Hi, we need our own synchronous servo motor for the gantry loaders and transfer axes that we rent out to machine shops, about 1,500 a year. They work three shifts in coolant spray, in halls up to 40 °C where fans clog, and get slung by crane from job to job. Each axis needs 24 N m continuously at 2,000 rpm (5 kW), 72 N m peaks and short runs at 5,000 rpm, from our 400 V drives. It has to creep smoothly and reverse fast, so keep the rotor's inertia under 0.02 kg m².

It bolts onto machines we already have: a B5 seat, size FF215, with a 180 H7 bore and four M12 screws on a 215 mm circle, put in from the motor's side. Pulleys and pinions fit a 32 k6 x 60 shaft end with a 10 mm key and an M10 centre thread. They pull sideways at mid-key with 1,400 N day in, day out and 2,000 N at worst, plus 250 N along the shaft. The bearings should last 30,000 hours at the everyday pull. IP65, please. Keep it under 42 kg, within 570 mm behind the mounting face, and with nothing higher than 185 mm above the shaft's axis.

Our cables end in a round power plug (three phases, earth, four signals) and a 12-pole M23 feedback plug; the power cable leaves in a different direction on each machine. The drive supplies 8 V for feedback, has to know the rotor's angle and which motor it is at switch-on, and must be told when the winding overheats. This version needs no brake, but leave room for one, and for a blower on the hottest axes.

# The design

**What the axis asks for**

The output is 24 N m x 209 rad/s = 5.0 kW. The hard cases are 72 N m at the key, 2,000 N at mid-key, magnets at 5,000 rpm, and a sealed body that loses its heat to 40 °C air. Mass and inertia limit the iron.

**Direct drive, with 150 mm of iron**

A smaller motor behind a 3:1 gearbox would need only 8 N m, but would turn at 15,000 rpm when the axis runs at 5,000, and would add backlash. The rotor shaft is therefore the output.

The bore is 122 mm and the stack 150 mm long. The shear at the bore is T / (2πr²L) = 24 / 0.0035 = 6.8 kPa continuously and 21 kPa at peak, which suits still-air cooling if the thermal test agrees. A 200 mm stack would run cooler, but active iron and magnets make up 0.015 kg m² of the inertia. At 200 mm they reach 0.020 before the shaft is counted. The length left behind the stack holds the wiring and leaves about 125 mm for a later brake.

**Eight poles and twelve tooth coils**

A lap coil would span a whole pole, 55 mm at mid-slot. A coil round one tooth spans 37 mm, so its heads are shorter. Each tooth is 17 mm wide and carries 45 turns of 1.2 mm wire: 2 x 45 x 1.13 / 303 mm² fills 34 % of the slot and leaves room for the winding needle.

Four coils in parallel make a phase of about 0.088 ohm when warm. At an estimated 1.3 N m per ampere, 24 N m takes 18.5 A, and the copper loses 3 x 18.5² x 0.088 = 90 W.

PPSU channels line the slots. A T-shaped wedge lies on each channel's lips and parts the two phases. The surface path from wire to iron is 6.0 mm under the wedge and 3.5 mm over the channel's ends.

**A light rotor that keeps its magnets**

A full laminated core would weigh about 4.2 kg more and add 0.006 kg m², which breaks the inertia limit. Eight windows take that iron out and leave a 9 mm ring behind the magnets. The total is then 0.010 for the sheets, 1.44 kg x 0.057² = 0.005 for the magnets and about 0.002 for the rest: 0.017 kg m².

Twelve slots and eight poles cog every 15°. The core is two packs of one sheet, the second turned over, which sets its magnets 7.5° on and opposes the main ripple.

At 5,000 rpm a 30 g magnet pulls with 0.03 x 524² x 0.057 = 470 N. Eight in a ring put 600 N of hoop tension into a band 25 x 0.4 mm, or 60 MPa, against over 1,000 MPa for wound aramid. The band runs 0.6 mm clear of the stator.

**Steel held in warm aluminium**

The housing is a 6063-T6 extrusion. A casting would need draft: 1.5° over 414 mm changes a wall by 11 mm. The extrusion gives cooling grooves, screw channels and bolt clearance in one constant section.

Aluminium outgrows the stator by about 0.002 mm per kelvin, so a light press fit would be lost when warm. The stack is shrunk in 0.28 mm tight. At 100 °C 0.12 mm remains, and 0.045 mm at the loosest limits. The first groove is only 6 mm deep and leaves 9.7 mm of wall behind it; in the middle of each side it is only 8.1 mm. The hoop stress averages up to 69,000 x 0.354 / 176 = 139 MPa, against a yield of 170; its peak must be worked out before release.

**Flange, shaft and bearings**

The front shield is the FF215 flange, 192 mm square, with a 180 mm spigot. The housing's corners are cut back so that an M12 head passes along them.

At 2,000 N the front bearing, 61 mm behind the load on a 391 mm span, takes 2,000 x 452 / 391 = 2,310 N. I use a 6208 there and a 6206 behind. The shield's 7 mm web sees 59 N m; as a 26 mm strip without its ribs it bends at about 20 MPa, against a fatigue strength near 60.

The C45 shaft's bending stress is highest at the circlip groove: 2,000 x 52 / (π x 37.5³ / 32) = 20 MPa, or 80 with a notch factor of 4, against a fatigue limit near 250. At peak torque the key bears on its hub at 4,500 N / (35 x 2.5) = 51 MPa, against about 100 for a steel hub.

The front bearing is fixed between a shoulder and a steel retainer, and so takes the 250 N along the shaft. The rear one slides against a wave spring, because in a motor that warms by 60 K the body outgrows the shaft by about 0.27 mm between the bearings. Both sit in steel liners, pressed in 0.1 mm tight. Pressing closes a bore, so both bores are ground afterwards.

**Keeping coolant out**

O-rings and gaskets lie in grooves, so that castings meet metal on metal and carry the earth. The lip seal's spring side faces outward, and outside pressure closes the lip. Bonded seals close the retainer's screw holes, and sealant the threads of the lifting eyes.

**Angle and identity at switch-on**

A bought optical encoder, absolute within a turn, sits in a taper in the shaft. A folded spring-steel coupling stops its body from turning but yields to run-out. A small board on its back stores the motor's data and makes 5 V from the drive's 8 V. Both work under a cast cover with an M23 socket.

**Cables**

The power socket screws into an angle housing on a square screw pattern, which gives four outlet directions. The phase leads are 2.5 mm². They pass a grommet and run forward, laced, above the shaft to the coils. Earth has the leading contact and its own screw. Three thermistors in series, one on each phase, use two signal contacts; the other two stay free for a brake.

**Processes at 1,500 a year**

- Stator and rotor sheets, 450,000 of each, are stamped.
- Shields, encoder cover and outlet are gravity die cast in A356, with 1 to 3° of draft and stock where they are machined.
- End insulators are moulded in glass-filled PPS.
- Shaft, liners and balancing discs are turned; retainer, lid and coupling are laser cut.

**Assembly and service**

The impregnated stator drops into the housing at 150 °C. On the finished rotor the loose retainer and then the front bearing go on first, while the shaft stands on its bare rear shoulder; then the rear one, with the shaft on its front shoulder. No press force crosses the balls. The flange shield joins the rotor, and the pair is lowered into the stator on a guide. The rear shield, shaft seal, outlet and encoder follow. Three screws open the encoder cover, two the power outlet, and the lip seal comes out from the front.

**Check against the brief**

- 24 N m at 2,000 rpm in 40 °C: to be tested. I estimate a rise of 45 to 60 K at the housing.
- 72 N m: met by shaft (11 MPa of shear) and key; the current, an estimated 57 A, is within the socket's 70 A. Torque to be tested.
- 5,000 rpm on 400 V: to be tested. I estimate 385 V warm and 420 V cold before any load, so the drive must weaken the field near top speed, which a cold motor needs and a loaded warm one may; whether the buyer's drives can is to be asked.
- Smooth creep: to be tested.
- Inertia under 0.02 kg m²: met, 0.017.
- Bearing life: met for fatigue, not shown for grease. At 1,400 N the front bearing carries about 1,700 N with the rotor's weight, and 250 N along the shaft, plus the spring's 120 N, hardly adds to that; (29,000 / 1,700)³ = 5,000 million turns, or 41,000 h at 2,000 rpm. Standard grease rarely lasts 30,000 h near 100 °C, so a high-temperature fill must be chosen, its life worked out, and tested. A steady 2,000 N would leave only about 15,000 h.
- 2,000 N across and 250 N along the shaft: met, by the stresses above and a circlip good for 10 kN.
- IP65: to be tested.
- Under 42 kg: met. My tally of the pieces comes to 38 kg (sheets 15.4, housing 8.4, shaft 4.5, all else 10), and the motor is rated at that; the tally rests on rough densities, so the first motor goes on the scales.
- Slinging: met with a spreader beam, which keeps the slings upright. Two M8 eyes share the 38 kg. Each is rated at 140 kg in line with its shank, and at about 95 kg for the 45° pull that it gets here.
- 570 mm behind the face: met, 515. 185 mm above the axis: met, 164.
- Flange (180 j6, holes on 215 mm), shaft end (32 k6 x 60), four cable directions: met. The plugs match in poles; their make and pin layout must be asked of the buyer. Fixing screws longer than 35 mm may need the front lifting eye taken out first and sealed in again, since its hole opens into the motor. The eye blocks only one of the four screws: the other three are tightened before it comes out and stay tight until it is back, so that the motor never hangs from one eye.
- Angle, identity and overheating signal: provided; to be tested with the drive.
- Later options: there is room for a brake, and four spare threaded lugs at the rear take a blower.

Two other weak spots remain. At their loosest limits the front liner lets go at about 114 °C and the stator at 122 °C, so the thermal test must confirm that both stay near 100 °C, or they must be pinned. The encoder coupling rings at an estimated 355 Hz, which may limit how stiffly the drive is tuned; the buyer must name the bandwidth needed, and the coupling be stiffened if it comes near.

design.py (build123d, millimetres) builds the pieces and their assembly, and ends with product, the parts list, where each made piece names the folder of its shop programs. Its other words: bodies: what moves as one, the first standing still; joins: how the copies of a body hold; joints: a tree, each at 0 in the pose drawn; cables: drawn only; order: each copy with the way it comes from, and how far; show: about six seconds of the product at work; stands: false if it is held, hung or bolted down; mounted: what a wall, door or bench holds; in_place: wound, tied or threaded where it sits; yearly: how many are made in a year; spec: the ratings, loads, sizes and flows of such a product; drives: what moves each axis; tolerances: datums, sizes and fits that matter, by piece. Part 1 of 3:

FILE: design.py
"""Permanent-magnet synchronous servo motor, frame size 112: 192 mm flange, 24 N m at 2000 rpm, no brake."""

import math

from build123d import *


# Round pieces are built about their own z axis with y up. Sizes that end in _X are measured back from the flange face.
AXIS_HEIGHT = 100
CLEARANCE = {2.5: 2.9, 3: 3.4, 4: 4.5, 5: 5.5, 8: 9}  # ISO 273, medium
PITCH = {2.5: 0.45, 3: 0.5, 4: 0.7, 5: 0.8, 6: 1, 8: 1.25, 10: 1.5}
SCREW_HEAD = {2.5: (4.5, 2), 3: (5.5, 2.5), 4: (7, 3), 5: (8.5, 4), 8: (13, 6)}  # ISO 4762: head, key
DRAFT = 1.5
LEAD_IN = 0.8

# Every O-ring and gasket lies in a groove, so its joint closes metal on metal and squeezes it by 20 to 23 %
CORD, CORD_GROOVE_W, CORD_GROOVE_DEPTH = 2, 2.7, 1.55  # O-rings of the shields, the encoder housing and its lid
THIN_CORD, THIN_GROOVE_W, THIN_GROOVE_DEPTH = 1.5, 2.1, 1.15  # O-rings of the angle cap and the power socket
GASKET_T, GASKET_W, GASKET_GROOVE_W, GASKET_GROOVE_DEPTH = 1.5, 2.2, 3.4, 1.2  # flat rings under both outlets
BONDED_SEAL_BORE, BONDED_SEAL_D, BONDED_SEAL_T = 5.7, 10, 1  # steel rings with a rubber lip, under the retainer screws

# Housing
SQUARE = 192
FLANGE_T = 16
BODY_X = 430
HOUSING_L = BODY_X - FLANGE_T
NOTCH_AT, NOTCH_R, EDGE_R = 63.5, 20, 1  # the head of an M12 cap screw passes along the whole corner, and a lifting eye turns in it
GROOVES_AT, GROOVE_W = (38, 48.5, 57.5), 4.5  # the first rib is the widest
GROOVE_DEPTHS = (6, 10, 10)  # the first lies nearest the bore, and leaves a full wall round the stator
EXTRUDED_BORE, CHANNEL_D = 174, 6.8  # the bore keeps stock for the stator's seat; the screw channels have the core size of M8
SEAT_D, SEAT_L = 177, 11  # for the shields' pilots
RELIEF_D, RELIEF_CONE, BAY_L = 176.3, 3, 140  # the stator's way in from the front, and the rear bay for the wiring and the optional brake
GROMMET_HOLE, GROMMET_BORE, GROMMET_D, GROMMET_BARB_D, GROMMET_T, GROMMET_SINK = 16, 12, 21, 18, 2, 6.2  # the wall is sunk to the grommet's groove
TIE_AT = (79, 55)  # shield screws
TIE_D, TIE_L, TIE_THREAD = 8, 25, 22
BOLT_RELIEF_D, BOLT_RELIEF_L = 26, 5  # room for the ISO 7089 washers of the M12 fixing bolts
EYES = ((77, 135, 0), (315, 225, 15))  # x, angle round the body, turn of the ring
EYE_SEAT, EYE_SEAT_D = 98, 21  # the whole collar bears on its spot face
EYE_D, EYE_L, EYE_COLLAR, EYE_COLLAR_H, EYE_OUTER, EYE_INNER = 8, 13, 20, 6, 36, 20  # DIN 580 M8
PLATE_X, PLATE_SIZE, PLATE_UP = 67, (66, 39), 0
LABEL_X, LABEL_SIZE, LABEL_UP = 136, (64, 13), 5
FILM_T, FILM_R = 0.25, 1

# Flange shield: form B5, size FF215 (DIN 42948 A 250), 180 spigot fine-turned to j6, four 14 holes on 215
CORNER_CUT, CORNER_R = 21, 8
SPIGOT_D, SPIGOT_H, SPIGOT_BORE = 180, 4, 164
FACE_RECESS = 2  # inside the spigot, so that a hub on the shaft's shoulder turns clear
BOLT_CIRCLE, BOLT_HOLE = 215, 14
TIE_SINK_D, TIE_SINK = 14, 9  # the counterbores run out through the spigot's edge, so that the heads pass it
PILOT_D, PILOT_L, PILOT_GROOVE_AT = SEAT_D - 0.06, 9, 3
POCKET_R, POCKET_OFF_HUB, POCKET_COUNT, RIB_T, POCKET_CORNER, POCKET_FILLET, POCKET_DRAFT = 81, 2.5, 8, 6, 6, 3, 3
FRONT_HUB_D, FRONT_WEB = 110, 9
SEAL_X, SEAL_D, SEAL_OD, SEAL_W = 5, 39.96, 62, 7  # the seal's spring side faces out, to the oil and water that it keeps out; the track is 40 h9, so the bearing slips over it
SEAL_STOP_D, SEAL_STOP_T, CHAMBER_D = 54, 3, 73
FRONT_BEARING, FRONT_BEARING_X = (40, 80, 18), 22  # 6208
FRONT_LINER_OD, FRONT_LINER_PLAY = 87, 0.01  # a steel seat for the loaded bearing; its bore is sized last, ground to 80 H6 after pressing
RETAINER_X, RACE_PLAY = FRONT_BEARING_X + FRONT_BEARING[2], 0.03
FRONT_HUB_X = RETAINER_X - 0.25  # the hub ends short, so the retainer always clamps the outer ring
RETAINER_BORE, RETAINER_T, RETAINER_CIRCLE = 70, 6.35, 98
RETAINER_SCREW, RETAINER_SCREW_L, RETAINER_SINK_D, RETAINER_SINK = 5, 40, 10.5, 9
CLIP_T, CLIP_GROOVE_D, CLIP_GROOVE_W, CLIP_B, CLIP_LUG, CLIP_LUG_W, CLIP_GAP, CLIP_HOLE = 1.75, 37.5, 1.85, 4.4, 6, 5, 5.6, 2.5  # DIN 471 40

# Rear shield, from the housing's rear face
REAR_D, REAR_T, LUG_R, LUG_BLEND = 190, 9, 8, 4
REAR_CONE_D, REAR_SEAT_D, REAR_SEAT = 170, 122, 15
BLOWER_THREAD = 6  # spare lugs take the optional blower
REAR_HUB_D, REAR_HUB_L, REAR_WEB_AT = 96, 17, 3.5
REAR_BEARING = (30, 62, 16)  # 6206
WAVE_OD, WAVE_ID, WAVE_T, WAVE_H = 61.6, 52.3, 0.7, 2.8  # 5.5 high when free
LINER_OD, LINER_LIP_D, LINER_LIP_T, LINER_GRIP = 68, 51, 2.2, 0.1
LINER_PLAY = 0.02  # the liner's bore is sized last, ground to 62 G6 after pressing, so that the bearing floats
LINER_FLOOR = WAVE_H + LINER_LIP_T
REAR_PASSAGE_D = 26
BOSS_D, BOSS_PLAY, BOSS_TOP, BOSS_RECESS_D, BOSS_RECESS = 74, 0.1, 18, 58, 10  # pilot of the encoder housing
COVER_RING_D = 100

# Stator: 12 slots; its length follows from the rated torque, the rotor's inertia and the motor's mass
SHEET_T, SHEET_COUNT = 0.5, 300
STACK_X, STACK_L = 90, SHEET_T * SHEET_COUNT  # it begins just behind the front eye's shank
STACK_END_X = STACK_X + STACK_L
STATOR_OD, STATOR_BORE = 176, 122
STATOR_GRIP = 0.28  # shrunk in with the housing at 150 C; 0.12 is left at 100 C, and 0.06 at 130 C, which holds 1400 N m
SLOTS, TOOTH_W, SLOT_FROM, SLOT_TO, SLOT_MOUTH, SLOT_R = 12, 17, 63, 78, 4, 0.5
SLOT_ANGLE = 360 / SLOTS
SLOT_LINER_T, SLOT_LINER_R, SLOT_LINER_CUFF, SLOT_LINER_MOUTH = 0.5, 0.6, 3, 5
WEDGE_T, WEDGE_W, WEDGE_BEVEL, WEDGE_FIN_T, WEDGE_FIN_TO = 0.9, 15, 30, 0.7, 77
GUARD_FROM, GUARD_TO, GUARD_H, HOLLOW_TO = 61.6, 64.1, 19, 81
RIM_FROM, RIM_TO, RIM_T, RIM_WALL_T, RIM_WALL_H, RIM_FILLET = 81.5, 86, 2.5, 2.5, 13, 1.2
WIRE_D, WIRE_OD, WIRE_PITCH = 1.2, 1.28, 1.3  # the copper, and the wire as drawn, over its grade 2 enamel; the turns lie one against the next
COIL_TURNS, COIL_TOP, CLIMB_H, LEAD_L = (9, 8, 8, 8, 8, 4), 75.2, 2, 25  # turns of each layer: 45, which fill 34 % of a slot and leave 3.6 for the needle
SENSOR_SIZE = (8, 7, 2)
PHASE_D, JUMPER_D, SENSOR_LEAD_D, FEEDBACK_LEAD_D = 3.4, 3, 1.4, 3
JUMPER_R, JUMPER_BEHIND, JUMPER_PITCH, STAR_R, STAR_BEHIND = 83.5, 18, 3.1, 74, 12  # each phase's links have a track of their own behind the coils' ends
JUMPER_SWING, JUMPER_TIE_ANGLE = 10, 21
BUNDLE_D, BUNDLE_DROP, BUNDLE_BEND, LACING_W, LACING_T = 7.5, 18, 15, 6, 0.4  # the leads from the grommet on

# Rotor: 8 poles, in two bonded packs of the stator's coated sheet
CORE_D, CORE_BORE, CORE_GRIP = 110, 42, 0.05
PACKS, PACK_STEP = 2, 7.5  # against cogging: the tab stands half a step off a pole, and the second pack is turned over
PACK_SHEETS, PACK_L = SHEET_COUNT // PACKS, STACK_L / PACKS
TAB_W, TAB_H, TAB_R, TAB_PLAY = 6, 2.5, 1, 0.1  # each sheet's tab keys it to a groove in the shaft
POLES, WINDOW_FROM, WINDOW_TO, WINDOW_R, SPOKE_W = 8, 26, 46, 2.5, 5
PIP_W, PIP_H = 2.1, 0.8  # a pip on each side places every magnet within 0.1
MAGNET_ROWS, MAGNET_W, MAGNET_T, MAGNET_EDGE, GLUE = 6, 40, 5, 1.8, 0.03  # short magnets keep their eddy currents small
MAGNET_PITCH, MAGNET_PLAY = STACK_L / MAGNET_ROWS, 0.1
BAND_D = 120.8
DISC_D, DISC_T, DISC_RIM_D, DISC_HUB_T = 116, 8, 96, 5  # aluminium, so that it can stop the magnets' ends and draws no flux
DISC_BORE = CORE_BORE + CORE_GRIP - 0.09  # it keeps its grip to 160 C
WEIGHT_W, WEIGHT_ANGLE = 8, 14

# Shaft: end 32 k6 x 60 with a DIN 6885 key and a DIN 332 DR M10 centre
END_D, END_L, CENTRE_THREAD, CENTRE_THREAD_L, CENTRE_D, CENTRE_EDGE = 32, 60, 10, 22, 12.5, 1
KEY_X, KEY_L, KEY_W, KEY_H, KEYWAY_DEPTH, KEY_GRIP = -30, 45, 10, 8, 5, 0.03  # keyway P9
SHOULDER_D, SEAL_LEAD_L, JOURNAL_GRIP = 38, 3.5, 0.01  # the hub's flat shoulder and the seal's lead-in behind it; k5 and k6
COLLAR_D, WAIST_D, WAIST_CONE, STUB_D = 47, 36, 8, 24
CORE_FROM_X, CORE_TO_X = STACK_X - DISC_HUB_T, STACK_END_X + DISC_HUB_T + 2
TAB_GROOVE_FLOOR, TAB_GROOVE_TO = CORE_BORE / 2 - TAB_H - 3 * TAB_PLAY, CORE_TO_X + WAIST_CONE
REAR_BEARING_X = BODY_X - REAR_BEARING[2]
TAIL_X = BODY_X + 14
TAPER_D, TAPER_L, TAPER_SLOPE, TAPER_RELIEF_D, TAPER_RELIEF_L = 9.25, 12, 1 / 10, 7.5, 14  # encoder taper 1:10
ENCODER_SCREW, ENCODER_SCREW_L, ENCODER_THREAD_L = 5, 50, 27

# Encoder, its coupling and the memory board
ENCODER_D, ENCODER_L, ENCODER_SHAFT_D, ENCODER_FLATS, ENCODER_FLAT_L = 56, 38, 14, 51, 10
ENCODER_SEAT, ENCODER_SINK_D, ENCODER_TAP, ENCODER_TAP_AT = 18.5, 9.5, 7, 4
COUPLING_T, COUPLING_R, COUPLING_BORE, COUPLING_DROP = 0.3, 1.2, 32, 9  # its frame floats so far down in the shield's recess
LEAF_W, LEAF_END, LEAF_CORNER, LEAF_SCREW_SPAN, LEAF_FOOT_AT = 20, 3.5, 3, 12, 32
SMALL_SCREW, SMALL_SCREW_L, SMALL_THREAD = 3, 6, 7.5
STANDOFF_L, STANDOFF_AF, STANDOFF_THREAD, STANDOFF_UNDERCUT, STANDOFF_COUNT = 8, 5.5, 6, 0.75, 3
BOARD_D, BOARD_T, BOARD_CIRCLE, BOARD_HOLE = 56, 1.6, 46, 3.2
BOARD_PLUGS = {"J1": 14, "J2": -14}  # y of the plugs to the feedback socket and to the encoder
COUPLING_X, ENCODER_X = BODY_X + BOSS_TOP - COUPLING_DROP, BODY_X + BOSS_TOP + 2
BOARD_X = ENCODER_X + ENCODER_L + STANDOFF_L

# Encoder housing, its lid and the feedback socket
COVER_X, COVER_L, COVER_TURN = BODY_X + REAR_SEAT, 65, -22
COVER_D, COVER_DRAFT = 116.5, 1
COVER_BORE, COVER_FLOOR, LID_RING_D = 100, 6, 105
RIB_COUNT, RIB_CIRCLE, RIB_R, RIB_BLEND = 3, 117, 6.6, 3
PAD_W, PAD_L, PAD_TOP = 30, 34, 63.5
PAD_STOCK, PAD_HOLE, FEEDBACK_AT, FEEDBACK_GASKET_D = 2, 16, 18, 18
COVER_SCREW, COVER_SCREW_L, COVER_SCREW_CIRCLE, COVER_THREAD = 4, 12, 85, 8
LID_T, LID_SCREW_L, LID_THREAD, SINK_D = 4.76, 16, 13, 9.2
FEEDBACK_SQUARE, FEEDBACK_FLANGE_T, FEEDBACK_D, FEEDBACK_L = 28, 2.7, 23, 26
FEEDBACK_PATTERN, FEEDBACK_SCREW, FEEDBACK_SCREW_L, FEEDBACK_THREAD = 21.5, 2.5, 8, 6
FEEDBACK_INSERT_D, FEEDBACK_INSERT_L, FEEDBACK_PIN_D = 17, 14, 1
FEEDBACK_CAP_D, FEEDBACK_CAP_RIM, FEEDBACK_CAP_L, FEEDBACK_CAP_T = 25, 27, 21, 2

# Angle housing of the power socket, from the middle of its foot
ANGLE_X, ANGLE_W, ANGLE_H, ANGLE_DRAFT, ANGLE_R = 366, 51, 68, 1, 3
ANGLE_FRONT, ANGLE_SPLIT, BARREL_UP = -47.5, 34, 41  # the cap's face lies at x + z = ANGLE_SPLIT
ANGLE_FLOOR, ANGLE_ROOM_L, ANGLE_ROOM_W, ANGLE_ROOM_R, ANGLE_ROOM_DRAFT = 8, 38, 30, 4, 1.5
LEAD_HOLE, FOOT_PATTERN, FOOT_SCREW, FOOT_SCREW_L, FOOT_GASKET_D = 20, 22, 4, 16, 38  # a square pattern: four outlet directions
EARTH_AT, EARTH_TURN, EARTH_SCREW_L = 14, 210, 10
BARREL_THREAD, BARREL_PITCH, BARREL_THREAD_L, BARREL_TAP_L, BARREL_BORE_L, BARREL_PASSAGE = 36, 1.5, 10, 12.5, 15.5, 30
CAP_L, CAP_W, CAP_FLANGE_T, CAP_HOOD_W, CAP_H, CAP_DRAFT = 76, 49, 3, 40, 29, 2
CAP_AT, CAP_SCREW_SPAN, CAP_SCREW_L, CAP_SCOOP_D = 43, 43, 12, 6.35  # CAP_AT: down the slope from its top edge
CAP_WALL, CAP_ROOM_W, CAP_THREAD = 4, 30, 10
CAP_RING, CAP_RING_D = (72, 36, 6), 64  # length, width and corner radius of the cord's middle line, and the O-ring that is as long
BARREL_D, BARREL_L, SLEEVE_D, MOUTH_RIM_D, MOUTH_RIM_L = 45, 39, 48, 54, 4.5
RING_AT, RING_L, SEAL_RING_L, SEAL_RING_SQUEEZE = 20, 3, 1.5, 0.15
MOUTH_D, INSERT_TOP, CONTACT_TOP, CONTACT_TAIL = 40, 14, 27, 4
EARTH_LEAD, SOCKET_KEY_W, SOCKET_KEY_H = 3, 3, 1.5  # earth makes first and breaks last; the key lets the plug in one way only
POWER_PIN_D, PHASE_PIN_R, PHASE_PIN_ANGLE, SHROUD_D, SHROUD_H = 3.6, 9.5, 60, 6.6, 4  # the phases stand below the earth pin, each in a shroud
SIGNAL_PIN_D, SIGNAL_PIN_R, SIGNAL_PIN_ANGLE = 2, 10.5, 30  # the signal pins stand above it, over 9 from any phase
BARREL_RING_D = 39
PLUG_D, PLUG_T, PLUG_L = 52, 1.5, 8
LUG_HOLE, LUG_D, LUG_T, LUG_REACH, LUG_BARREL_D, LUG_BORE, LUG_BARREL_L = 4.3, 8, 1.6, 14, 4.2, 2.6, 7
WASHER_D, WASHER_W, WASHER_T = 7.6, 1.5, 0.9  # DIN 127 B M4

UP = (Align.CENTER, Align.CENTER, Align.MIN)
DOWN = (Align.CENTER, Align.CENTER, Align.MAX)


def polar(r, angle):
    return r * math.cos(math.radians(angle)), r * math.sin(math.radians(angle))


def circle_of(d, count, start=0):
    return [polar(d / 2, start + k * 360 / count) for k in range(count)]


def corners(a, b):
    return [(a, b), (-a, b), (-a, -b), (a, -b)]


def tan(angle):
    return math.tan(math.radians(angle))


def half_section(points):
    """The section of a round piece through (diameter, z) points."""
    with BuildSketch(Plane.XZ) as section:
        Polygon(*[(d / 2, z) for d, z in points], align=None)
    return section.sketch


def ring_groove(bore, width, depth):
    """A seal's groove in the face z = 0."""
    with BuildPart() as groove:
        Cylinder(bore / 2 + width, depth, align=DOWN)
        Cylinder(bore / 2, depth, align=DOWN, mode=Mode.SUBTRACT)
    return groove.part


def at_level(z, spots):
    return [(x, y, z) for x, y in spots]


TIES = corners(*TIE_AT)
SPARE_LUGS = corners(*TIE_AT[::-1])
BOLTS = circle_of(BOLT_CIRCLE, 4, 45)
RETAINER_SCREWS = circle_of(RETAINER_CIRCLE, 4, 45)
COVER_SCREWS = circle_of(COVER_SCREW_CIRCLE, 4, 45)
COVER_TAPS = circle_of(COVER_SCREW_CIRCLE, 4, 45 + COVER_TURN)
COUPLING_FEET = corners(LEAF_FOOT_AT, LEAF_SCREW_SPAN / 2)
LEAF_SCREWS = [(LEAF_SCREW_SPAN / 2, 0), (-LEAF_SCREW_SPAN / 2, 0)]
ENCODER_FLAT_PLANES = [Plane((0, side * ENCODER_FLATS / 2, ENCODER_TAP_AT), (1, 0, 0), (0, side, 0)) for side in (1, -1)]
BOARD_SCREWS = circle_of(BOARD_CIRCLE, STANDOFF_COUNT, 90)
RIBS = circle_of(RIB_CIRCLE, RIB_COUNT, 30)
FOOT_SCREWS = corners(FOOT_PATTERN / 2, FOOT_PATTERN / 2)
FEEDBACK_SCREWS = corners(FEEDBACK_PATTERN / 2, FEEDBACK_PATTERN / 2)
CAP_SCREWS = [(0, CAP_SCREW_SPAN / 2), (0, -CAP_SCREW_SPAN / 2)]
PHASE_PINS, EARTH_PIN = [polar(PHASE_PIN_R, 270 + k * PHASE_PIN_ANGLE) for k in (-1, 0, 1)], (0, 0)
SIGNAL_PINS = [polar(SIGNAL_PIN_R, 90 + (k - 1.5) * SIGNAL_PIN_ANGLE) for k in range(4)]
FEEDBACK_PINS = circle_of(0.7 * FEEDBACK_INSERT_D, 9) + circle_of(0.25 * FEEDBACK_INSERT_D, 3)
PAD_PLANE = Plane((0, PAD_TOP, FEEDBACK_AT), (1, 0, 0), (0, 1, 0))
BARREL_PLANE = Plane((ANGLE_FRONT, 0, BARREL_UP), (0, -1, 0), (-1, 0, 0))
CAP_PLANE = Plane(Vector(ANGLE_SPLIT - ANGLE_H, 0, ANGLE_H) + Vector(1, 0, -1).normalized() * CAP_AT, (1, 0, -1), (1, 0, 1))


def eye_plane(x, angle):
    """The seat of a lifting eye on the housing."""
    return Plane((*polar(EYE_SEAT, angle), x - FLANGE_T), (*polar(1, angle + 90), 0), (*polar(1, angle), 0))


# ---------------------------------------------------------------- frame


def housing_profile():
    with BuildSketch() as profile:
        Rectangle(SQUARE, SQUARE)
        with Locations(*corners(SQUARE / 2, SQUARE / 2)):
            RectangleRounded(SQUARE - 2 * NOTCH_AT, SQUARE - 2 * NOTCH_AT, NOTCH_R, mode=Mode.SUBTRACT)
        for at, depth in zip(GROOVES_AT, GROOVE_DEPTHS):
            with PolarLocations(SQUARE / 2, 4), Locations((0, at), (0, -at)):
                SlotOverall(2 * depth, GROOVE_W, mode=Mode.SUBTRACT)
        fillet([v for v in profile.vertices() if max(abs(v.X), abs(v.Y)) > SQUARE / 2 - 0.01], EDGE_R)
        Circle(EXTRUDED_BORE / 2, mode=Mode.SUBTRACT)
        with Locations(*TIES, *SPARE_LUGS):
            Circle(CHANNEL_D / 2, mode=Mode.SUBTRACT)
    return profile.sketch


def housing_end(rear):
    """(diameter, depth) of a shield's seat. At the front the stator's way in, its seat and its stop follow; at the rear, the bay."""
    seat = [(SEAT_D + 2 * LEAD_IN, 0), (SEAT_D, 2 * LEAD_IN), (SEAT_D, SEAT_L), (RELIEF_D, SEAT_L + 1)]
    if rear:
        return seat + [(RELIEF_D, BAY_L), (EXTRUDED_BORE, BAY_L + RELIEF_CONE)]
    bore, start = STATOR_OD - STATOR_GRIP, STACK_X - FLANGE_T
    return seat + [(RELIEF_D, start - RELIEF_CONE), (bore, start), (bore, start + STACK_L)]


def make_housing():
    with BuildPart() as housing:
        extrude(housing_profile(), amount=HOUSING_L)
        for end, way in ((0, 1), (HOUSING_L, -1)):
            seat = housing_end(rear=way < 0)
            revolve(half_section([(d, end + way * z) for d, z in [(0, 0), *seat, (0, seat[-1][1])]]), Axis.Z, mode=Mode.SUBTRACT)
            with Locations(*at_level(end, TIES)):
                Cylinder(TIE_D / 2, 2 * TIE_THREAD, mode=Mode.SUBTRACT)
        with Locations(*at_level(0, BOLTS)):
            Cylinder(BOLT_RELIEF_D / 2, BOLT_RELIEF_L, align=UP, mode=Mode.SUBTRACT)
        for x, angle, _ in EYES:
            with Locations(eye_plane(x, angle)):
                Cylinder(EYE_SEAT_D / 2, EYE_COLLAR, align=UP, mode=Mode.SUBTRACT)
                Cylinder(EYE_D / 2, EYE_COLLAR, align=DOWN, mode=Mode.SUBTRACT)
        with Locations(Plane((0, SQUARE / 2, ANGLE_X - FLANGE_T), (1, 0, 0), (0, 1, 0))):
            CounterBoreHole(GROMMET_HOLE / 2, GROMMET_D / 2 + 1, GROMMET_SINK, GROMMET_HOLE)
            with Locations(*FOOT_SCREWS):
                Hole(FOOT_SCREW / 2, FOOT_SCREW_L)
    return housing.part


def flange_outline():
    with BuildSketch() as outline:
        Rectangle(SQUARE, SQUARE)
        chamfer(outline.vertices(), CORNER_CUT)
        fillet(outline.vertices(), CORNER_R)
    return outline.sketch


def shield_pockets(hub_d, face, floor, stock=0):
    """The cast pockets between a shield's ribs, from the level of its face, with any stock on it, to the level of their floor."""
    mouth, wider = face + math.copysign(stock, face - floor), stock * tan(POCKET_DRAFT)
    with BuildPart() as pockets:
        with BuildSketch(Plane.XY.offset(mouth)) as sectors:
            Circle(POCKET_R + wider)
            Circle(hub_d / 2 + POCKET_OFF_HUB - wider, mode=Mode.SUBTRACT)
            with PolarLocations(POCKET_R, POCKET_COUNT):
                Rectangle(POCKET_R, RIB_T - 2 * wider, mode=Mode.SUBTRACT)
            fillet(sectors.vertices(), POCKET_CORNER + wider)
        extrude(amount=abs(floor - mouth), dir=(0, 0, floor - mouth), taper=POCKET_DRAFT)
        fillet(pockets.edges().filter_by_position(Axis.Z, floor - 0.01, floor + 0.01), POCKET_FILLET)
    return pockets.part


def pilot_outline(face, way):
    """A shield's pilot with its O-ring groove, from the joint face to the pilot's end."""
    root, groove_to = SEAT_D - 2 * CORD_GROOVE_DEPTH, PILOT_GROOVE_AT + CORD_GROOVE_W
    steps = [(PILOT_D, 0), (PILOT_D, PILOT_GROOVE_AT), (root, PILOT_GROOVE_AT), (root, groove_to), (PILOT_D, groove_to), (PILOT_D, PILOT_L - LEAD_IN), (PILOT_D - 2 * LEAD_IN, PILOT_L)]
    return [(d, face + way * z) for d, z in steps]


def flange_bore():
    """The seal's seat, its stop, the circlip's chamber and the seat of the fixed bearing's liner."""
    seal_to = SEAL_X + SEAL_W
    return [(SEAL_OD + 2 * LEAD_IN, FACE_RECESS), (SEAL_OD, FACE_RECESS + 2 * LEAD_IN), (SEAL_OD, seal_to), (SEAL_STOP_D, seal_to), (SEAL_STOP_D, seal_to + SEAL_STOP_T), (CHAMBER_D, seal_to + SEAL_STOP_T),
            (CHAMBER_D, FRONT_BEARING_X), (FRONT_LINER_OD, FRONT_BEARING_X), (FRONT_LINER_OD, FRONT_HUB_X - LEAD_IN), (FRONT_LINER_OD + 2 * LEAD_IN, FRONT_HUB_X)]


def make_flange_shield():
    with BuildPart() as shield:
        extrude(flange_outline().moved(Pos(0, 0, FLANGE_T)), amount=FLANGE_T, dir=(0, 0, -1), taper=DRAFT)
        revolve(half_section([(0, FLANGE_T), *pilot_outline(FLANGE_T, 1), (FRONT_HUB_D, FLANGE_T + PILOT_L), (FRONT_HUB_D, FRONT_HUB_X), (0, FRONT_HUB_X)]), Axis.Z)
        revolve(half_section([(0, 0), (SPIGOT_D, 0), (SPIGOT_D, LEAD_IN - SPIGOT_H), (SPIGOT_D - 2 * LEAD_IN, -SPIGOT_H), (0, -SPIGOT_H)]), Axis.Z)
        add(shield_pockets(FRONT_HUB_D, FLANGE_T + PILOT_L, FRONT_WEB), mode=Mode.SUBTRACT)
        recess = [(SPIGOT_BORE + 2 * SPIGOT_H, -SPIGOT_H), (SPIGOT_BORE - 2 * FACE_RECESS, FACE_RECESS)]
        revolve(half_section([(0, -SPIGOT_H), *recess, *flange_bore(), (0, FRONT_HUB_X)]), Axis.Z, mode=Mode.SUBTRACT)
        with Locations(*BOLTS):
            Hole(BOLT_HOLE / 2)
        for spots, screw, sink_d, sink in ((TIES, TIE_D, TIE_SINK_D, TIE_SINK), (RETAINER_SCREWS, RETAINER_SCREW, RETAINER_SINK_D, RETAINER_SINK)):
            with Locations(*at_level(-SPIGOT_H, spots)):
                Hole(CLEARANCE[screw] / 2)
                Cylinder(sink_d / 2, SPIGOT_H + sink, align=UP, mode=Mode.SUBTRACT)
    return shield.part


def rear_outline():
    with BuildSketch() as outline:
        Circle(REAR_D / 2)
        with Locations(*TIES, *SPARE_LUGS):
            Circle(LUG_R)
        fillet([v for v in outline.vertices() if any(abs(math.dist((v.X, v.Y), lug) - LUG_R) < 0.01 for lug in TIES + SPARE_LUGS) and abs(math.hypot(v.X, v.Y) - REAR_D / 2) < 0.01], LUG_BLEND)
    return outline.sketch


def make_rear_shield():
    ring_from, ring_to, ring_floor = COVER_RING_D, COVER_RING_D + 2 * CORD_GROOVE_W, REAR_SEAT - CORD_GROOVE_DEPTH
    boss_d = BOSS_D - BOSS_PLAY
    with BuildPart() as shield:
        extrude(rear_outline(), amount=REAR_T, taper=DRAFT)
        revolve(half_section([(0, 0), *pilot_outline(0, -1), (REAR_HUB_D, -PILOT_L), (REAR_HUB_D, -REAR_HUB_L), (0, -REAR_HUB_L)]), Axis.Z)
        # cone, the encoder housing's seat with its O-ring groove, and its pilot
        back = [(REAR_CONE_D, REAR_T), (REAR_SEAT_D, REAR_SEAT), (ring_to, REAR_SEAT), (ring_to, ring_floor), (ring_from, ring_floor), (ring_from, REAR_SEAT),
                (boss_d, REAR_SEAT), (boss_d, BOSS_TOP - LEAD_IN / 2), (boss_d - LEAD_IN, BOSS_TOP)]
        revolve(half_section([(0, REAR_T), *back, (0, BOSS_TOP)]), Axis.Z)
        add(shield_pockets(REAR_HUB_D, -PILOT_L, REAR_WEB_AT), mode=Mode.SUBTRACT)
        bore = [(LINER_OD + 2 * LEAD_IN, -REAR_HUB_L), (LINER_OD, LEAD_IN - REAR_HUB_L), (LINER_OD, LINER_FLOOR), (REAR_PASSAGE_D, LINER_FLOOR),
                (REAR_PASSAGE_D, BOSS_TOP - BOSS_RECESS), (BOSS_RECESS_D, BOSS_TOP - BOSS_RECESS), (BOSS_RECESS_D, BOSS_TOP)]
        revolve(half_section([(0, -REAR_HUB_L), *bore, (0, BOSS_TOP)]), Axis.Z, mode=Mode.SUBTRACT)
        with Locations(*TIES):
            Hole(CLEARANCE[TIE_D] / 2)
        with Locations(*SPARE_LUGS):
            Hole(BLOWER_THREAD / 2)
        with Locations(*at_level(REAR_SEAT, COVER_TAPS)):
            Hole(COVER_SCREW / 2, COVER_THREAD)
        with Locations(*at_level(BOSS_TOP, COUPLING_FEET)):
            Hole(SMALL_SCREW / 2, SMALL_THREAD)
    return shield.part


def make_bearing_liner():
    od, bore, lead = LINER_OD + LINER_GRIP, REAR_BEARING[1] + LINER_PLAY, LEAD_IN / 2
    with BuildPart() as liner:
        revolve(half_section([(bore + 2 * lead, -REAR_HUB_L), (od, -REAR_HUB_L), (od, LINER_FLOOR - LEAD_IN), (od - 2 * LEAD_IN, LINER_FLOOR), (LINER_LIP_D, LINER_FLOOR),
                              (LINER_LIP_D, WAVE_H), (bore, WAVE_H), (bore, lead - REAR_HUB_L)]), Axis.Z)
    return liner.part


def make_front_liner():
    od, bore, lead, length = FRONT_LINER_OD + LINER_GRIP, FRONT_BEARING[1] + FRONT_LINER_PLAY, LEAD_IN / 2, FRONT_HUB_X - FRONT_BEARING_X
    with BuildPart() as liner:
        revolve(half_section([(bore, 0), (od - 2 * LEAD_IN, 0), (od, LEAD_IN), (od, length), (bore + 2 * lead, length), (bore, length - lead)]), Axis.Z)
    return liner.part


def make_bearing_retainer():
    with BuildPart() as retainer:
        with BuildSketch():
            Circle(FRONT_HUB_D / 2)
            Circle(RETAINER_BORE / 2, mode=Mode.SUBTRACT)
            with Locations(*RETAINER_SCREWS):
                Circle(RETAINER_SCREW / 2, mode=Mode.SUBTRACT)
        extrude(amount=RETAINER_T)
    return retainer.part


def film(size):
    with BuildPart() as sticker:
        with BuildSketch():
            RectangleRounded(*size, FILM_R)
        extrude(amount=FILM_T)
    return sticker.part


def make_rating_plate():
    return film(PLATE_SIZE)


def make_label():
    return film(LABEL_SIZE)


# ---------------------------------------------------------------- stator


def slot_half_width(r):
    """Half a slot's width at r along its middle, between parallel-sided teeth."""
    return r * tan(SLOT_ANGLE / 2) - TOOTH_W / 2 / math.cos(math.radians(SLOT_ANGLE / 2))


def slot_outline():
    """One slot along x, from inside the bore to the yoke."""
    side = [(STATOR_BORE / 2 - 2, SLOT_MOUTH / 2), (SLOT_FROM, SLOT_MOUTH / 2), (SLOT_FROM, slot_half_width(SLOT_FROM)), (SLOT_TO, slot_half_width(SLOT_TO))]
    return [(x, -y) for x, y in side] + side[::-1]


def make_stator_sheet():
    with BuildSketch() as slot:
        Polygon(*slot_outline(), align=None)
        fillet([v for v in slot.vertices() if abs(v.Y) > SLOT_MOUTH], SLOT_R)
    with BuildPart() as sheet:
        with BuildSketch():
            Circle(STATOR_OD / 2)
            Circle(STATOR_BORE / 2, mode=Mode.SUBTRACT)
            with PolarLocations(0, SLOTS, SLOT_ANGLE / 2):
                add(slot.sketch, mode=Mode.SUBTRACT)
        extrude(amount=SHEET_T)
    return sheet.part


def slot_liner_section():
    """A thin channel that lines the slot; its lips turn in behind the teeth's tips and lap the wedge."""
    shift = SLOT_LINER_T / 2 / math.cos(math.radians(SLOT_ANGLE / 2))
    lip, floor = SLOT_FROM + SLOT_LINER_T / 2, SLOT_TO - SLOT_LINER_T / 2
    side = [(lip, SLOT_LINER_MOUTH / 2), *[(r, slot_half_width(r) - shift) for r in (lip, floor)]]
    with BuildSketch() as section:
        with BuildLine():
            FilletPolyline(*side, *[(x, -y) for x, y in side[::-1]], radius=SLOT_LINER_R + SLOT_LINER_T / 2)
        trace(line_width=SLOT_LINER_T)
    return section.sketch


def make_slot_liner():
    with BuildPart() as liner:
        with BuildSketch(Plane.XY.offset(-SLOT_LINER_CUFF)):
            add(slot_liner_section())
        extrude(amount=STACK_L + 2 * SLOT_LINER_CUFF)
    return liner.part


def wedge_outline():
    foot = SLOT_FROM + SLOT_LINER_T
    side = [(foot, WEDGE_W / 2 - WEDGE_T * tan(WEDGE_BEVEL)), (foot + WEDGE_T, WEDGE_W / 2), (foot + WEDGE_T, WEDGE_FIN_T / 2), (WEDGE_FIN_TO, WEDGE_FIN_T / 2)]
    return [(x, -y) for x, y in side] + side[::-1]


def make_slot_wedge():
    """Lies on the liner's lips and shuts the slot; its fin parts the two phases."""
    with BuildPart() as wedge:
        with BuildSketch(Plane.XY.offset(-SLOT_LINER_CUFF)):
            Polygon(*wedge_outline(), align=None)
        extrude(amount=STACK_L + 2 * SLOT_LINER_CUFF)
    return wedge.part


def make_end_insulator():
    """Covers the stack's end: a round, hollow spoke and a wire guard on each tooth, on one rim."""
    with BuildPart() as tooth:
        with BuildSketch(Plane.YZ.offset(GUARD_TO - 1)):
            with Locations((0, SLOT_LINER_CUFF)):
                Circle(TOOTH_W / 2)
            Rectangle(TOOTH_W, 2 * SLOT_LINER_CUFF)
            split(bisect_by=Plane.XZ, keep=Keep.BOTTOM)
        extrude(amount=RIM_FROM + 2 - GUARD_TO)
        with BuildSketch():
            with Locations(((GUARD_FROM + GUARD_TO) / 2, 0)):
                Rectangle(GUARD_TO - GUARD_FROM, TOOTH_W)
        extrude(amount=GUARD_H, taper=DRAFT)
        with BuildPart(mode=Mode.SUBTRACT) as hollow:
            with BuildSketch(), Locations(((GUARD_TO + HOLLOW_TO) / 2, 0)):
                Rectangle(HOLLOW_TO - GUARD_TO, TOOTH_W - 2 * RIM_T)
            extrude(amount=SLOT_LINER_CUFF + TOOTH_W / 2 - RIM_T, taper=DRAFT)
            fillet(hollow.edges().group_by(Axis.Z)[-1].filter_by(Axis.X), TOOTH_W / 2 - RIM_T - 1)
    lean = RIM_WALL_H * tan(DRAFT)
    rim = [(RIM_FROM, 0), (RIM_TO, 0), (RIM_TO - RIM_T * tan(DRAFT), RIM_T), (RIM_FROM + RIM_WALL_T, RIM_T), (RIM_FROM + RIM_WALL_T - lean, RIM_WALL_H), (RIM_FROM + lean, RIM_WALL_H)]
    with BuildPart() as insulator:
        revolve(half_section([(2 * r, z) for r, z in rim]), Axis.Z)
        with PolarLocations(0, SLOTS):
            add(tooth.part)
        roots = insulator.edges().filter_by(lambda e: RIM_FROM < math.hypot(e.center().X, e.center().Y) < RIM_FROM + lean and 0.01 < e.center().Z < SLOT_LINER_CUFF + TOOTH_W / 2)
        foot = insulator.edges().filter_by(GeomType.CIRCLE).filter_by(lambda e: abs(e.radius - RIM_FROM - RIM_WALL_T) < 0.01)
        fillet(roots + foot, RIM_FILLET)
    return insulator.part


def coil_strands():
    """Where each straight strand of a tooth coil lies, in the order of winding. The layers run to the bore and back in turn; the short last one lies by the yoke, where the slot is widest."""
    strands = []
    for layer, turns in enumerate(COIL_TURNS):
        side, way = TOOTH_W / 2 + SLOT_LINER_T + WIRE_OD / 2 + layer * WIRE_PITCH, -1 if layer % 2 else 1
        first = turns if layer % 2 else COIL_TURNS[1] - turns
        for level in range(first, first + way * turns, way):
            strands += [(COIL_TOP - level * WIRE_PITCH, side), (COIL_TOP - (level + way) * WIRE_PITCH, -side)]
    return strands


def coil_heads():
    """Where each half-round head begins, at the front and the rear in turn; the one that climbs to the last layer crosses over its neighbours."""
    climb = 2 * sum(COIL_TURNS[:-1]) - 1
    return [STACK_L + SLOT_LINER_CUFF + CLIMB_H * (k == climb) if k % 2 else -SLOT_LINER_CUFF for k in range(2 * sum(COIL_TURNS) - 1)]


def make_coil():
    """Half-round heads join the strands at both ends of the stack; both leads come out at the rear."""
    strands = coil_strands()
    with BuildPart() as coil:
        with BuildLine() as path:
            at = (*strands[0], STACK_L + LEAD_L)
            for strand, following, head in zip(strands, strands[1:], coil_heads()):
                straight = Line(at, (*strand, head))
                at = (*following, head)
                TangentArc(straight @ 1, at, tangent=straight % 1)
            Line(at, (*strands[-1], STACK_L + LEAD_L))
        with BuildSketch(Plane.XY.offset(STACK_L + LEAD_L)):
            with Locations(strands[0]):
                Circle(WIRE_OD / 2)
        sweep(path=path.wire())
    return coil.part


def make_lacing(length, width):
    """Two turns of tape, side by side, tied round a bundle of this section."""
    with BuildPart() as lacing:
        with BuildSketch():
            for more, mode in ((2 * LACING_T, Mode.ADD), (0, Mode.SUBTRACT)):
                if length > width:
                    SlotOverall(length + more, width + more, mode=mode)
                else:
                    Circle((width + more) / 2, mode=mode)
        extrude(amount=LACING_W / 2, both=True)
    return lacing.part


def make_thermistor():
    with BuildPart() as sensor:
        Box(*SENSOR_SIZE, align=UP)
        fillet(sensor.edges().group_by(Axis.Z)[-1], SENSOR_SIZE[2] / 3)
    return sensor.part


# ---------------------------------------------------------------- rotor


def shaft_outline():
    """(diameter, x) from the drive end to the encoder's end."""
    end, front, rear = (d + JOURNAL_GRIP for d in (END_D, FRONT_BEARING[0], REAR_BEARING[0]))
    core, lead, clip_x = CORE_BORE + CORE_GRIP, 2 * LEAD_IN, FRONT_BEARING_X - CLIP_GROOVE_W
    return [(end - lead, -END_L), (end, LEAD_IN - END_L), (end, 0), (SHOULDER_D, 0), (SEAL_D, SEAL_LEAD_L),
            (SEAL_D, clip_x), (CLIP_GROOVE_D, clip_x), (CLIP_GROOVE_D, FRONT_BEARING_X), (front, FRONT_BEARING_X),
            (front, RETAINER_X), (COLLAR_D, RETAINER_X), (COLLAR_D, CORE_FROM_X), (core, CORE_FROM_X), (core, CORE_TO_X), (WAIST_D, CORE_TO_X + WAIST_CONE),
            (WAIST_D, REAR_BEARING_X), (rear, REAR_BEARING_X), (rear, BODY_X), (rear - lead, BODY_X + LEAD_IN), (STUB_D, BODY_X + LEAD_IN), (STUB_D, TAIL_X - LEAD_IN), (STUB_D - lead, TAIL_X)]


def shaft_taper():
    """The encoder's taper, from its 60 degree centre to its floor."""
    mouth = TAPER_D - CENTRE_EDGE * TAPER_SLOPE
    return [(mouth + 2 * CENTRE_EDGE * tan(30), TAIL_X), (mouth, TAIL_X - CENTRE_EDGE), (TAPER_D - TAPER_RELIEF_L * TAPER_SLOPE, TAIL_X - TAPER_RELIEF_L)]


def make_shaft():
    relief_x, thread_x = TAIL_X - TAPER_RELIEF_L, TAIL_X - ENCODER_THREAD_L
    tail = [*shaft_taper(), (ENCODER_SCREW, relief_x), (ENCODER_SCREW, thread_x), (0, thread_x)]
    nose = [(0, CENTRE_THREAD_L - END_L), (CENTRE_THREAD, CENTRE_THREAD_L - END_L), (CENTRE_THREAD, (CENTRE_D - CENTRE_THREAD) / 2 / tan(30) - END_L), (CENTRE_D, -END_L)]
    with BuildPart() as shaft:
        revolve(half_section(nose + shaft_outline() + tail), Axis.Z)
        with BuildSketch(Plane((0, END_D / 2 - KEYWAY_DEPTH, KEY_X), (0, 0, 1), (0, 1, 0))):
            SlotOverall(KEY_L, KEY_W - KEY_GRIP)
        extrude(amount=KEY_H, mode=Mode.SUBTRACT)
        with BuildSketch(Plane((0, TAB_GROOVE_FLOOR, (STACK_X + TAB_GROOVE_TO) / 2), (0, 0, 1), (0, 1, 0))):
            SlotCenterToCenter(TAB_GROOVE_TO - STACK_X, TAB_W + TAB_PLAY)
        extrude(amount=2 * TAB_H, mode=Mode.SUBTRACT)
    return shaft.part

def make_rotor_sheet():
    """A pip and a spoke stand between each two poles."""
    between = (PACK_STEP + 360 / POLES) / 2
    with BuildSketch() as windows:
        Circle(WINDOW_TO)
        Circle(WINDOW_FROM, mode=Mode.SUBTRACT)
        with PolarLocations(WINDOW_TO, POLES, between):
            Rectangle(WINDOW_TO, SPOKE_W, mode=Mode.SUBTRACT)
        fillet(windows.vertices(), WINDOW_R)
    with BuildPart() as sheet:
        with BuildSketch():
            Circle(CORE_D / 2)
            with PolarLocations(CORE_D / 2, POLES, between):
                RectangleRounded(2 * PIP_H, PIP_W, SHEET_T / 2)
            Circle(CORE_BORE / 2, mode=Mode.SUBTRACT)
            with Locations(*[(side * (TAB_W / 2 + TAB_R), CORE_BORE / 2 - TAB_R / 2) for side in (1, -1)]):
                Circle(TAB_R, mode=Mode.SUBTRACT)  # relief at the tab's roots
            with Locations((0, CORE_BORE / 2)):
                RectangleRounded(TAB_W, 2 * TAB_H, TAB_R)
            add(windows.sketch, mode=Mode.SUBTRACT)
        extrude(amount=SHEET_T)
    return sheet.part


def make_balancing_disc():
    """It closes the pack's windows and stops the magnets; its rim takes the pull of the balancing weight."""
    lead = LEAD_IN / 2
    with BuildPart() as disc:
        revolve(half_section([(DISC_BORE + 2 * lead, 0), (DISC_D, 0), (DISC_D, DISC_T - LEAD_IN), (DISC_D - 2 * LEAD_IN, DISC_T), (DISC_RIM_D, DISC_T), (DISC_RIM_D, DISC_HUB_T),
                              (DISC_BORE + 2 * lead, DISC_HUB_T), (DISC_BORE, DISC_HUB_T - lead), (DISC_BORE, lead)]), Axis.Z)
    return disc.part


def make_balancing_weight():
    inner, height = DISC_RIM_D - 2 * WEIGHT_W, DISC_T - DISC_HUB_T
    with BuildPart() as weight:
        revolve(half_section([(inner, 0), (DISC_RIM_D - 2 * LEAD_IN, 0), (DISC_RIM_D, LEAD_IN), (DISC_RIM_D, height), (inner, height)]), Axis.Z, WEIGHT_ANGLE)
    return weight.part


def magnet_section():
    seat = CORE_D / 2 + GLUE
    foot = math.sqrt(seat**2 - (MAGNET_W / 2) ** 2)
    with BuildSketch() as section:
        with BuildLine():
            under = ThreePointArc((foot, MAGNET_W / 2), (seat, 0), (foot, -MAGNET_W / 2))
            crown = ThreePointArc((foot + MAGNET_EDGE, -MAGNET_W / 2), (CORE_D / 2 + MAGNET_T, 0), (foot + MAGNET_EDGE, MAGNET_W / 2))
            Line(under @ 1, crown @ 0)
            Line(crown @ 1, under @ 0)
        make_face()
    return section.sketch


def make_magnet():
    with BuildPart() as magnet:
        extrude(magnet_section(), amount=MAGNET_PITCH - MAGNET_PLAY)
    return magnet.part


def pack_turn(pack):
    return (0.5 - pack) * PACK_STEP


def make_rotor_band():
    """Aramid roving wound wet over the magnets; its resin fills the valleys between them."""
    section = magnet_section()
    with BuildPart() as band:
        for pack in range(PACKS):
            with BuildSketch(Plane.XY.offset(pack * PACK_L)):
                Circle(BAND_D / 2)
                Circle(CORE_D / 2 + MAGNET_EDGE / 2, mode=Mode.SUBTRACT)
                with PolarLocations(0, POLES, pack_turn(pack)):
                    add(section, mode=Mode.SUBTRACT)
            extrude(amount=PACK_L)
    return band.part


# ---------------------------------------------------------------- feedback


def coupling_frame():
    """The coupling's flat middle, out to where its four bends begin."""
    edge, half = ENCODER_FLATS / 2 - COUPLING_R, LEAF_W / 2
    with BuildSketch() as frame:
        Rectangle(2 * edge, 2 * edge)
        chamfer(frame.vertices(), edge - half - COUPLING_R)
        Circle(COUPLING_BORE / 2, mode=Mode.SUBTRACT)
    return frame.sketch


def coupling_leaf(plane, way):
    """A leaf that leaves the frame's edge and follows the points of its middle line."""
    t = COUPLING_T
    with BuildPart() as leaf:
        with BuildSketch(plane):
            with BuildLine():
                FilletPolyline((COUPLING_BORE / 2 + LEAF_END, t / 2), ((ENCODER_FLATS + t) / 2, t / 2), *way, radius=COUPLING_R + t / 2)
            trace(line_width=t)
        extrude(amount=LEAF_W / 2, both=True)
    return leaf.part


def make_encoder_coupling():
    """Two pairs of leaves stand at right angles on a floating frame: one pair has feet on the shield, the other lies on the encoder's flats.
    It gives across the shaft and along it with under 100 N/mm, and is stiff against turning, with over 400 N m a radian."""
    t, upright, lift = COUPLING_T, (ENCODER_FLATS + COUPLING_T) / 2, ENCODER_X - COUPLING_X
    foot_end, leaf_end = LEAF_FOOT_AT + LEAF_END, lift + ENCODER_TAP_AT + LEAF_END
    with BuildPart() as coupling:
        extrude(coupling_frame(), amount=t)
        with PolarLocations(0, 2):
            add(coupling_leaf(Plane.XZ, [(upright, COUPLING_DROP + t / 2), (foot_end, COUPLING_DROP + t / 2)]))
            add(coupling_leaf(Plane.YZ, [(upright, leaf_end)]))
        fillet([e for e in coupling.edges() if abs(e.length - t) < 0.01 and max(abs(e.center().X) - foot_end, e.center().Z - leaf_end) > -0.01], LEAF_CORNER)
        with Locations(*at_level(COUPLING_DROP + t, COUPLING_FEET)):
            Hole(CLEARANCE[SMALL_SCREW] / 2, t)
        with Locations((0, 0, lift)), Locations(*ENCODER_FLAT_PLANES), Locations(*LEAF_SCREWS):
            Hole(CLEARANCE[SMALL_SCREW] / 2, t)
    return coupling.part


def make_memory_board():
    with BuildPart() as board:
        with BuildSketch():
            Circle(BOARD_D / 2)
            with Locations(*BOARD_SCREWS):
                Circle(BOARD_HOLE / 2, mode=Mode.SUBTRACT)
        extrude(amount=BOARD_T)
    return board.part


def cover_outline(z):
    """The encoder housing's section with its three screw ribs, z behind its foot."""
    less = z * tan(COVER_DRAFT)
    with BuildSketch() as outline:
        Circle(COVER_D / 2 - less)
        with Locations(*RIBS):
            Circle(RIB_R - less)
        fillet([v for v in outline.vertices() if any(abs(math.dist((v.X, v.Y), rib) - RIB_R + less) < 0.01 for rib in RIBS) and abs(math.hypot(v.X, v.Y) - COVER_D / 2 + less) < 0.01], RIB_BLEND + less)
    return outline.sketch


def cover_bore(z):
    return COVER_BORE + 2 * z * tan(COVER_DRAFT)


def cover_casting(stock=0):
    """The encoder housing as cast, with stock on its two ends and on the socket's pad."""
    top = COVER_L + stock
    with BuildPart() as casting:
        extrude(cover_outline(-stock).moved(Pos(0, 0, -stock)), amount=top + stock, taper=COVER_DRAFT)
        with BuildSketch(Plane.XY.offset(-stock)):
            with Locations((0, PAD_TOP + PAD_STOCK)):
                Rectangle(PAD_W + 2 * (PAD_L + stock) * tan(COVER_DRAFT), PAD_W / 2, align=(Align.CENTER, Align.MAX))
        extrude(amount=PAD_L + stock, taper=COVER_DRAFT)
        with BuildPart(mode=Mode.SUBTRACT) as room:
            with Locations((0, 0, COVER_FLOOR)):
                Cone(cover_bore(COVER_FLOOR) / 2, cover_bore(top) / 2, top - COVER_FLOOR, align=UP)
            fillet(room.edges().group_by(Axis.Z)[0], POCKET_FILLET)
    return casting.part


def make_encoder_housing():
    with BuildPart() as housing:
        add(cover_casting())
        split(bisect_by=PAD_PLANE, keep=Keep.BOTTOM)
        revolve(half_section([(0, 0), (BOSS_D + LEAD_IN, 0), (BOSS_D, LEAD_IN / 2), (BOSS_D, COVER_FLOOR), (0, COVER_FLOOR)]), Axis.Z, mode=Mode.SUBTRACT)
        with Locations(*at_level(COVER_FLOOR, COVER_SCREWS)):
            Hole(CLEARANCE[COVER_SCREW] / 2, COVER_FLOOR)
        with Locations(*at_level(COVER_L, RIBS)):
            Hole(COVER_SCREW / 2, LID_THREAD)
        with Locations((0, 0, COVER_L)):
            add(ring_groove(LID_RING_D, CORD_GROOVE_W, CORD_GROOVE_DEPTH), mode=Mode.SUBTRACT)
        with Locations(PAD_PLANE):
            Hole(PAD_HOLE / 2, PAD_HOLE)
            add(ring_groove(FEEDBACK_GASKET_D, GASKET_GROOVE_W, GASKET_GROOVE_DEPTH), mode=Mode.SUBTRACT)
            with Locations(*FEEDBACK_SCREWS):
                Hole(FEEDBACK_SCREW / 2, FEEDBACK_THREAD)
    return housing.part


def make_encoder_lid():
    with BuildPart() as lid:
        extrude(cover_outline(COVER_L), amount=LID_T)
        with Locations(*at_level(LID_T, RIBS)):
            CounterSinkHole(CLEARANCE[COVER_SCREW] / 2, SINK_D / 2, LID_T, 90)
    return lid.part


def flat_ring(bore):
    with BuildPart() as gasket:
        with BuildSketch():
            Circle(bore / 2 + GASKET_W)
            Circle(bore / 2, mode=Mode.SUBTRACT)
        extrude(amount=GASKET_T)
    return gasket.part


def make_feedback_gasket():
    return flat_ring(FEEDBACK_GASKET_D)


# ---------------------------------------------------------------- power outlet


def angle_half_width(z):
    return ANGLE_W / 2 - (ANGLE_H - z) * tan(ANGLE_DRAFT)


def angle_room(top):
    """The wiring room, from its floor up to the level top."""
    with BuildPart() as room:
        with BuildSketch(Plane.XY.offset(ANGLE_FLOOR)):
            RectangleRounded(ANGLE_ROOM_L, ANGLE_ROOM_W, ANGLE_ROOM_R)
        extrude(amount=top - ANGLE_FLOOR, taper=-ANGLE_ROOM_DRAFT)
    return room.part


def angle_block(stock=0):
    """The angle housing's outside, with stock on its foot, its nose and the cap's face."""
    foot, nose, chin = angle_half_width(-stock), angle_half_width(BARREL_UP), ANGLE_FRONT - stock
    with BuildPart() as block:
        with BuildSketch(Plane.XY.offset(-stock)):
            RectangleRounded(2 * foot, 2 * foot, ANGLE_R)
        extrude(amount=ANGLE_H + stock, taper=-ANGLE_DRAFT)
        # the nose: square above the socket's axis, round below it
        with BuildSketch(Plane.YZ.offset(chin)) as section:
            with BuildLine():
                Polyline((nose, BARREL_UP), (ANGLE_W / 2, ANGLE_H), (-ANGLE_W / 2, ANGLE_H), (-nose, BARREL_UP))
                TangentArc((-nose, BARREL_UP), (nose, BARREL_UP), tangent=(tan(ANGLE_DRAFT), -1))
            make_face()
        extrude(amount=-chin - foot + 2 * ANGLE_R)
        split(bisect_by=CAP_PLANE.offset(stock), keep=Keep.BOTTOM)
    return block.part


def angle_passage(stock=0):
    """The cored way from the nose into the wiring room."""
    depth = -ANGLE_FRONT - ANGLE_ROOM_L / 3
    with BuildPart() as passage:
        with BuildSketch(BARREL_PLANE.offset(-depth)):
            Circle(BARREL_PASSAGE / 2 - depth * tan(ANGLE_ROOM_DRAFT))
        extrude(amount=depth + stock, taper=-ANGLE_ROOM_DRAFT)
    return passage.part


def make_angle_housing():
    with BuildPart() as housing:
        add(angle_block())
        add([angle_room(ANGLE_H), angle_passage()], mode=Mode.SUBTRACT)
        with Locations(BARREL_PLANE):
            Hole((BARREL_THREAD - BARREL_PITCH) / 2, BARREL_BORE_L)
            Hole(BARREL_THREAD / 2, BARREL_TAP_L)
        with Locations((0, 0, ANGLE_FLOOR)):
            Cylinder(LEAD_HOLE / 2, ANGLE_FLOOR, align=DOWN, mode=Mode.SUBTRACT)
            with Locations(*FOOT_SCREWS):
                Cylinder(CLEARANCE[FOOT_SCREW] / 2, ANGLE_FLOOR, align=DOWN, mode=Mode.SUBTRACT)
            with Locations((EARTH_AT, 0)):
                Cylinder(FOOT_SCREW / 2, ANGLE_FLOOR, align=DOWN, mode=Mode.SUBTRACT)
        with Locations(CAP_PLANE), Locations(*CAP_SCREWS):
            Cylinder(SMALL_SCREW / 2, CAP_THREAD, align=DOWN, mode=Mode.SUBTRACT)
        with Locations((0, 0, GASKET_GROOVE_DEPTH)):
            add(ring_groove(FOOT_GASKET_D, GASKET_GROOVE_W, GASKET_GROOVE_DEPTH), mode=Mode.SUBTRACT)
        length, width, r = CAP_RING
        with BuildSketch(CAP_PLANE):
            for more, mode in ((THIN_GROOVE_W, Mode.ADD), (-THIN_GROOVE_W, Mode.SUBTRACT)):
                RectangleRounded(length + more, width + more, r + more / 2, mode=mode)
        extrude(amount=-THIN_GROOVE_DEPTH, mode=Mode.SUBTRACT)
    return housing.part


def gable(length, width, foot, top):
    """A hood with 45 degree ends, which become the cap's top and back, and drafted sides."""
    rise = top - foot
    with BuildPart() as hood:
        with BuildSketch(Plane.XY.offset(foot)):
            Rectangle(length, width)
        with BuildSketch(Plane.XY.offset(top)):
            Rectangle(length - 2 * rise, width - 2 * rise * tan(CAP_DRAFT))
        loft(ruled=True)
        fillet([e for e in hood.edges() if e.center().Z > foot + 0.01], ANGLE_R / 2)
    return hood.part


def cap_casting(stock=0):
    with BuildPart() as cap:
        with BuildSketch(Plane.XY.offset(CAP_FLANGE_T)):
            RectangleRounded(CAP_L, CAP_W, ANGLE_R / 2)
        extrude(amount=CAP_FLANGE_T + stock, dir=(0, 0, -1), taper=-CAP_DRAFT)
        add(gable(CAP_L - 1, CAP_HOOD_W, CAP_FLANGE_T, CAP_H))
        add(gable(CAP_L - 2 * CAP_WALL + 2 * stock, CAP_ROOM_W + 2 * stock * tan(CAP_DRAFT), -stock, CAP_H - CAP_WALL), mode=Mode.SUBTRACT)
    return cap.part


def make_angle_cap():
    with BuildPart() as cap:
        add(cap_casting())
        with Locations(*at_level(CAP_FLANGE_T, CAP_SCREWS)):
            Cylinder(CLEARANCE[SMALL_SCREW] / 2, CAP_FLANGE_T, align=DOWN, mode=Mode.SUBTRACT)
            Cylinder(CAP_SCOOP_D / 2, CAP_H, align=UP, mode=Mode.SUBTRACT)
    return cap.part


def make_foot_gasket():
    return flat_ring(FOOT_GASKET_D)


# ---------------------------------------------------------------- bought parts


def turned(points):
    with BuildPart() as piece:
        revolve(half_section(points), Axis.Z)
    return piece.part


def tube(bore, d, start, end):
    return turned([(bore, start), (d, start), (d, end), (bore, end)])


def make_cap_screw(d, length):
    head, key = SCREW_HEAD[d]
    with BuildPart() as screw:
        revolve(half_section([(0, -length), (0.8 * d, -length), (d, 0.1 * d - length), (d, 0), (head, 0), (head, 0.9 * d), (head - 0.2 * d, d), (0, d)]), Axis.Z)
        with BuildSketch(Plane.XY.offset(d)):
            RegularPolygon(key / 2, 6, major_radius=False)
        extrude(amount=-0.55 * d, mode=Mode.SUBTRACT)
    return screw.part


def make_countersunk_screw(d, length):
    head = 2.24 * d
    with BuildPart() as screw:
        revolve(half_section([(0, -length), (0.8 * d, -length), (d, 0.1 * d - length), (d, (d - head) / 2), (head, 0), (0, 0)]), Axis.Z)
        with BuildSketch():
            RegularPolygon(0.31 * d, 6, major_radius=False)
        extrude(amount=-0.44 * d, mode=Mode.SUBTRACT)
    return screw.part


def make_o_ring(bore, cord):
    with BuildPart() as ring:
        Torus((bore + cord) / 2, cord / 2)
    return ring.part


def make_cap_ring():
    """An O-ring, as it lies in its four-cornered groove."""
    with BuildSketch() as way_round:
        RectangleRounded(*CAP_RING)
    with BuildPart() as ring:
        with BuildSketch(Plane.XZ), Locations((CAP_RING[0] / 2, 0)):
            Circle(THIN_CORD / 2)
        sweep(path=way_round.wire())
    return ring.part


def make_bonded_seal():
    return tube(BONDED_SEAL_BORE, BONDED_SEAL_D, 0, BONDED_SEAL_T)
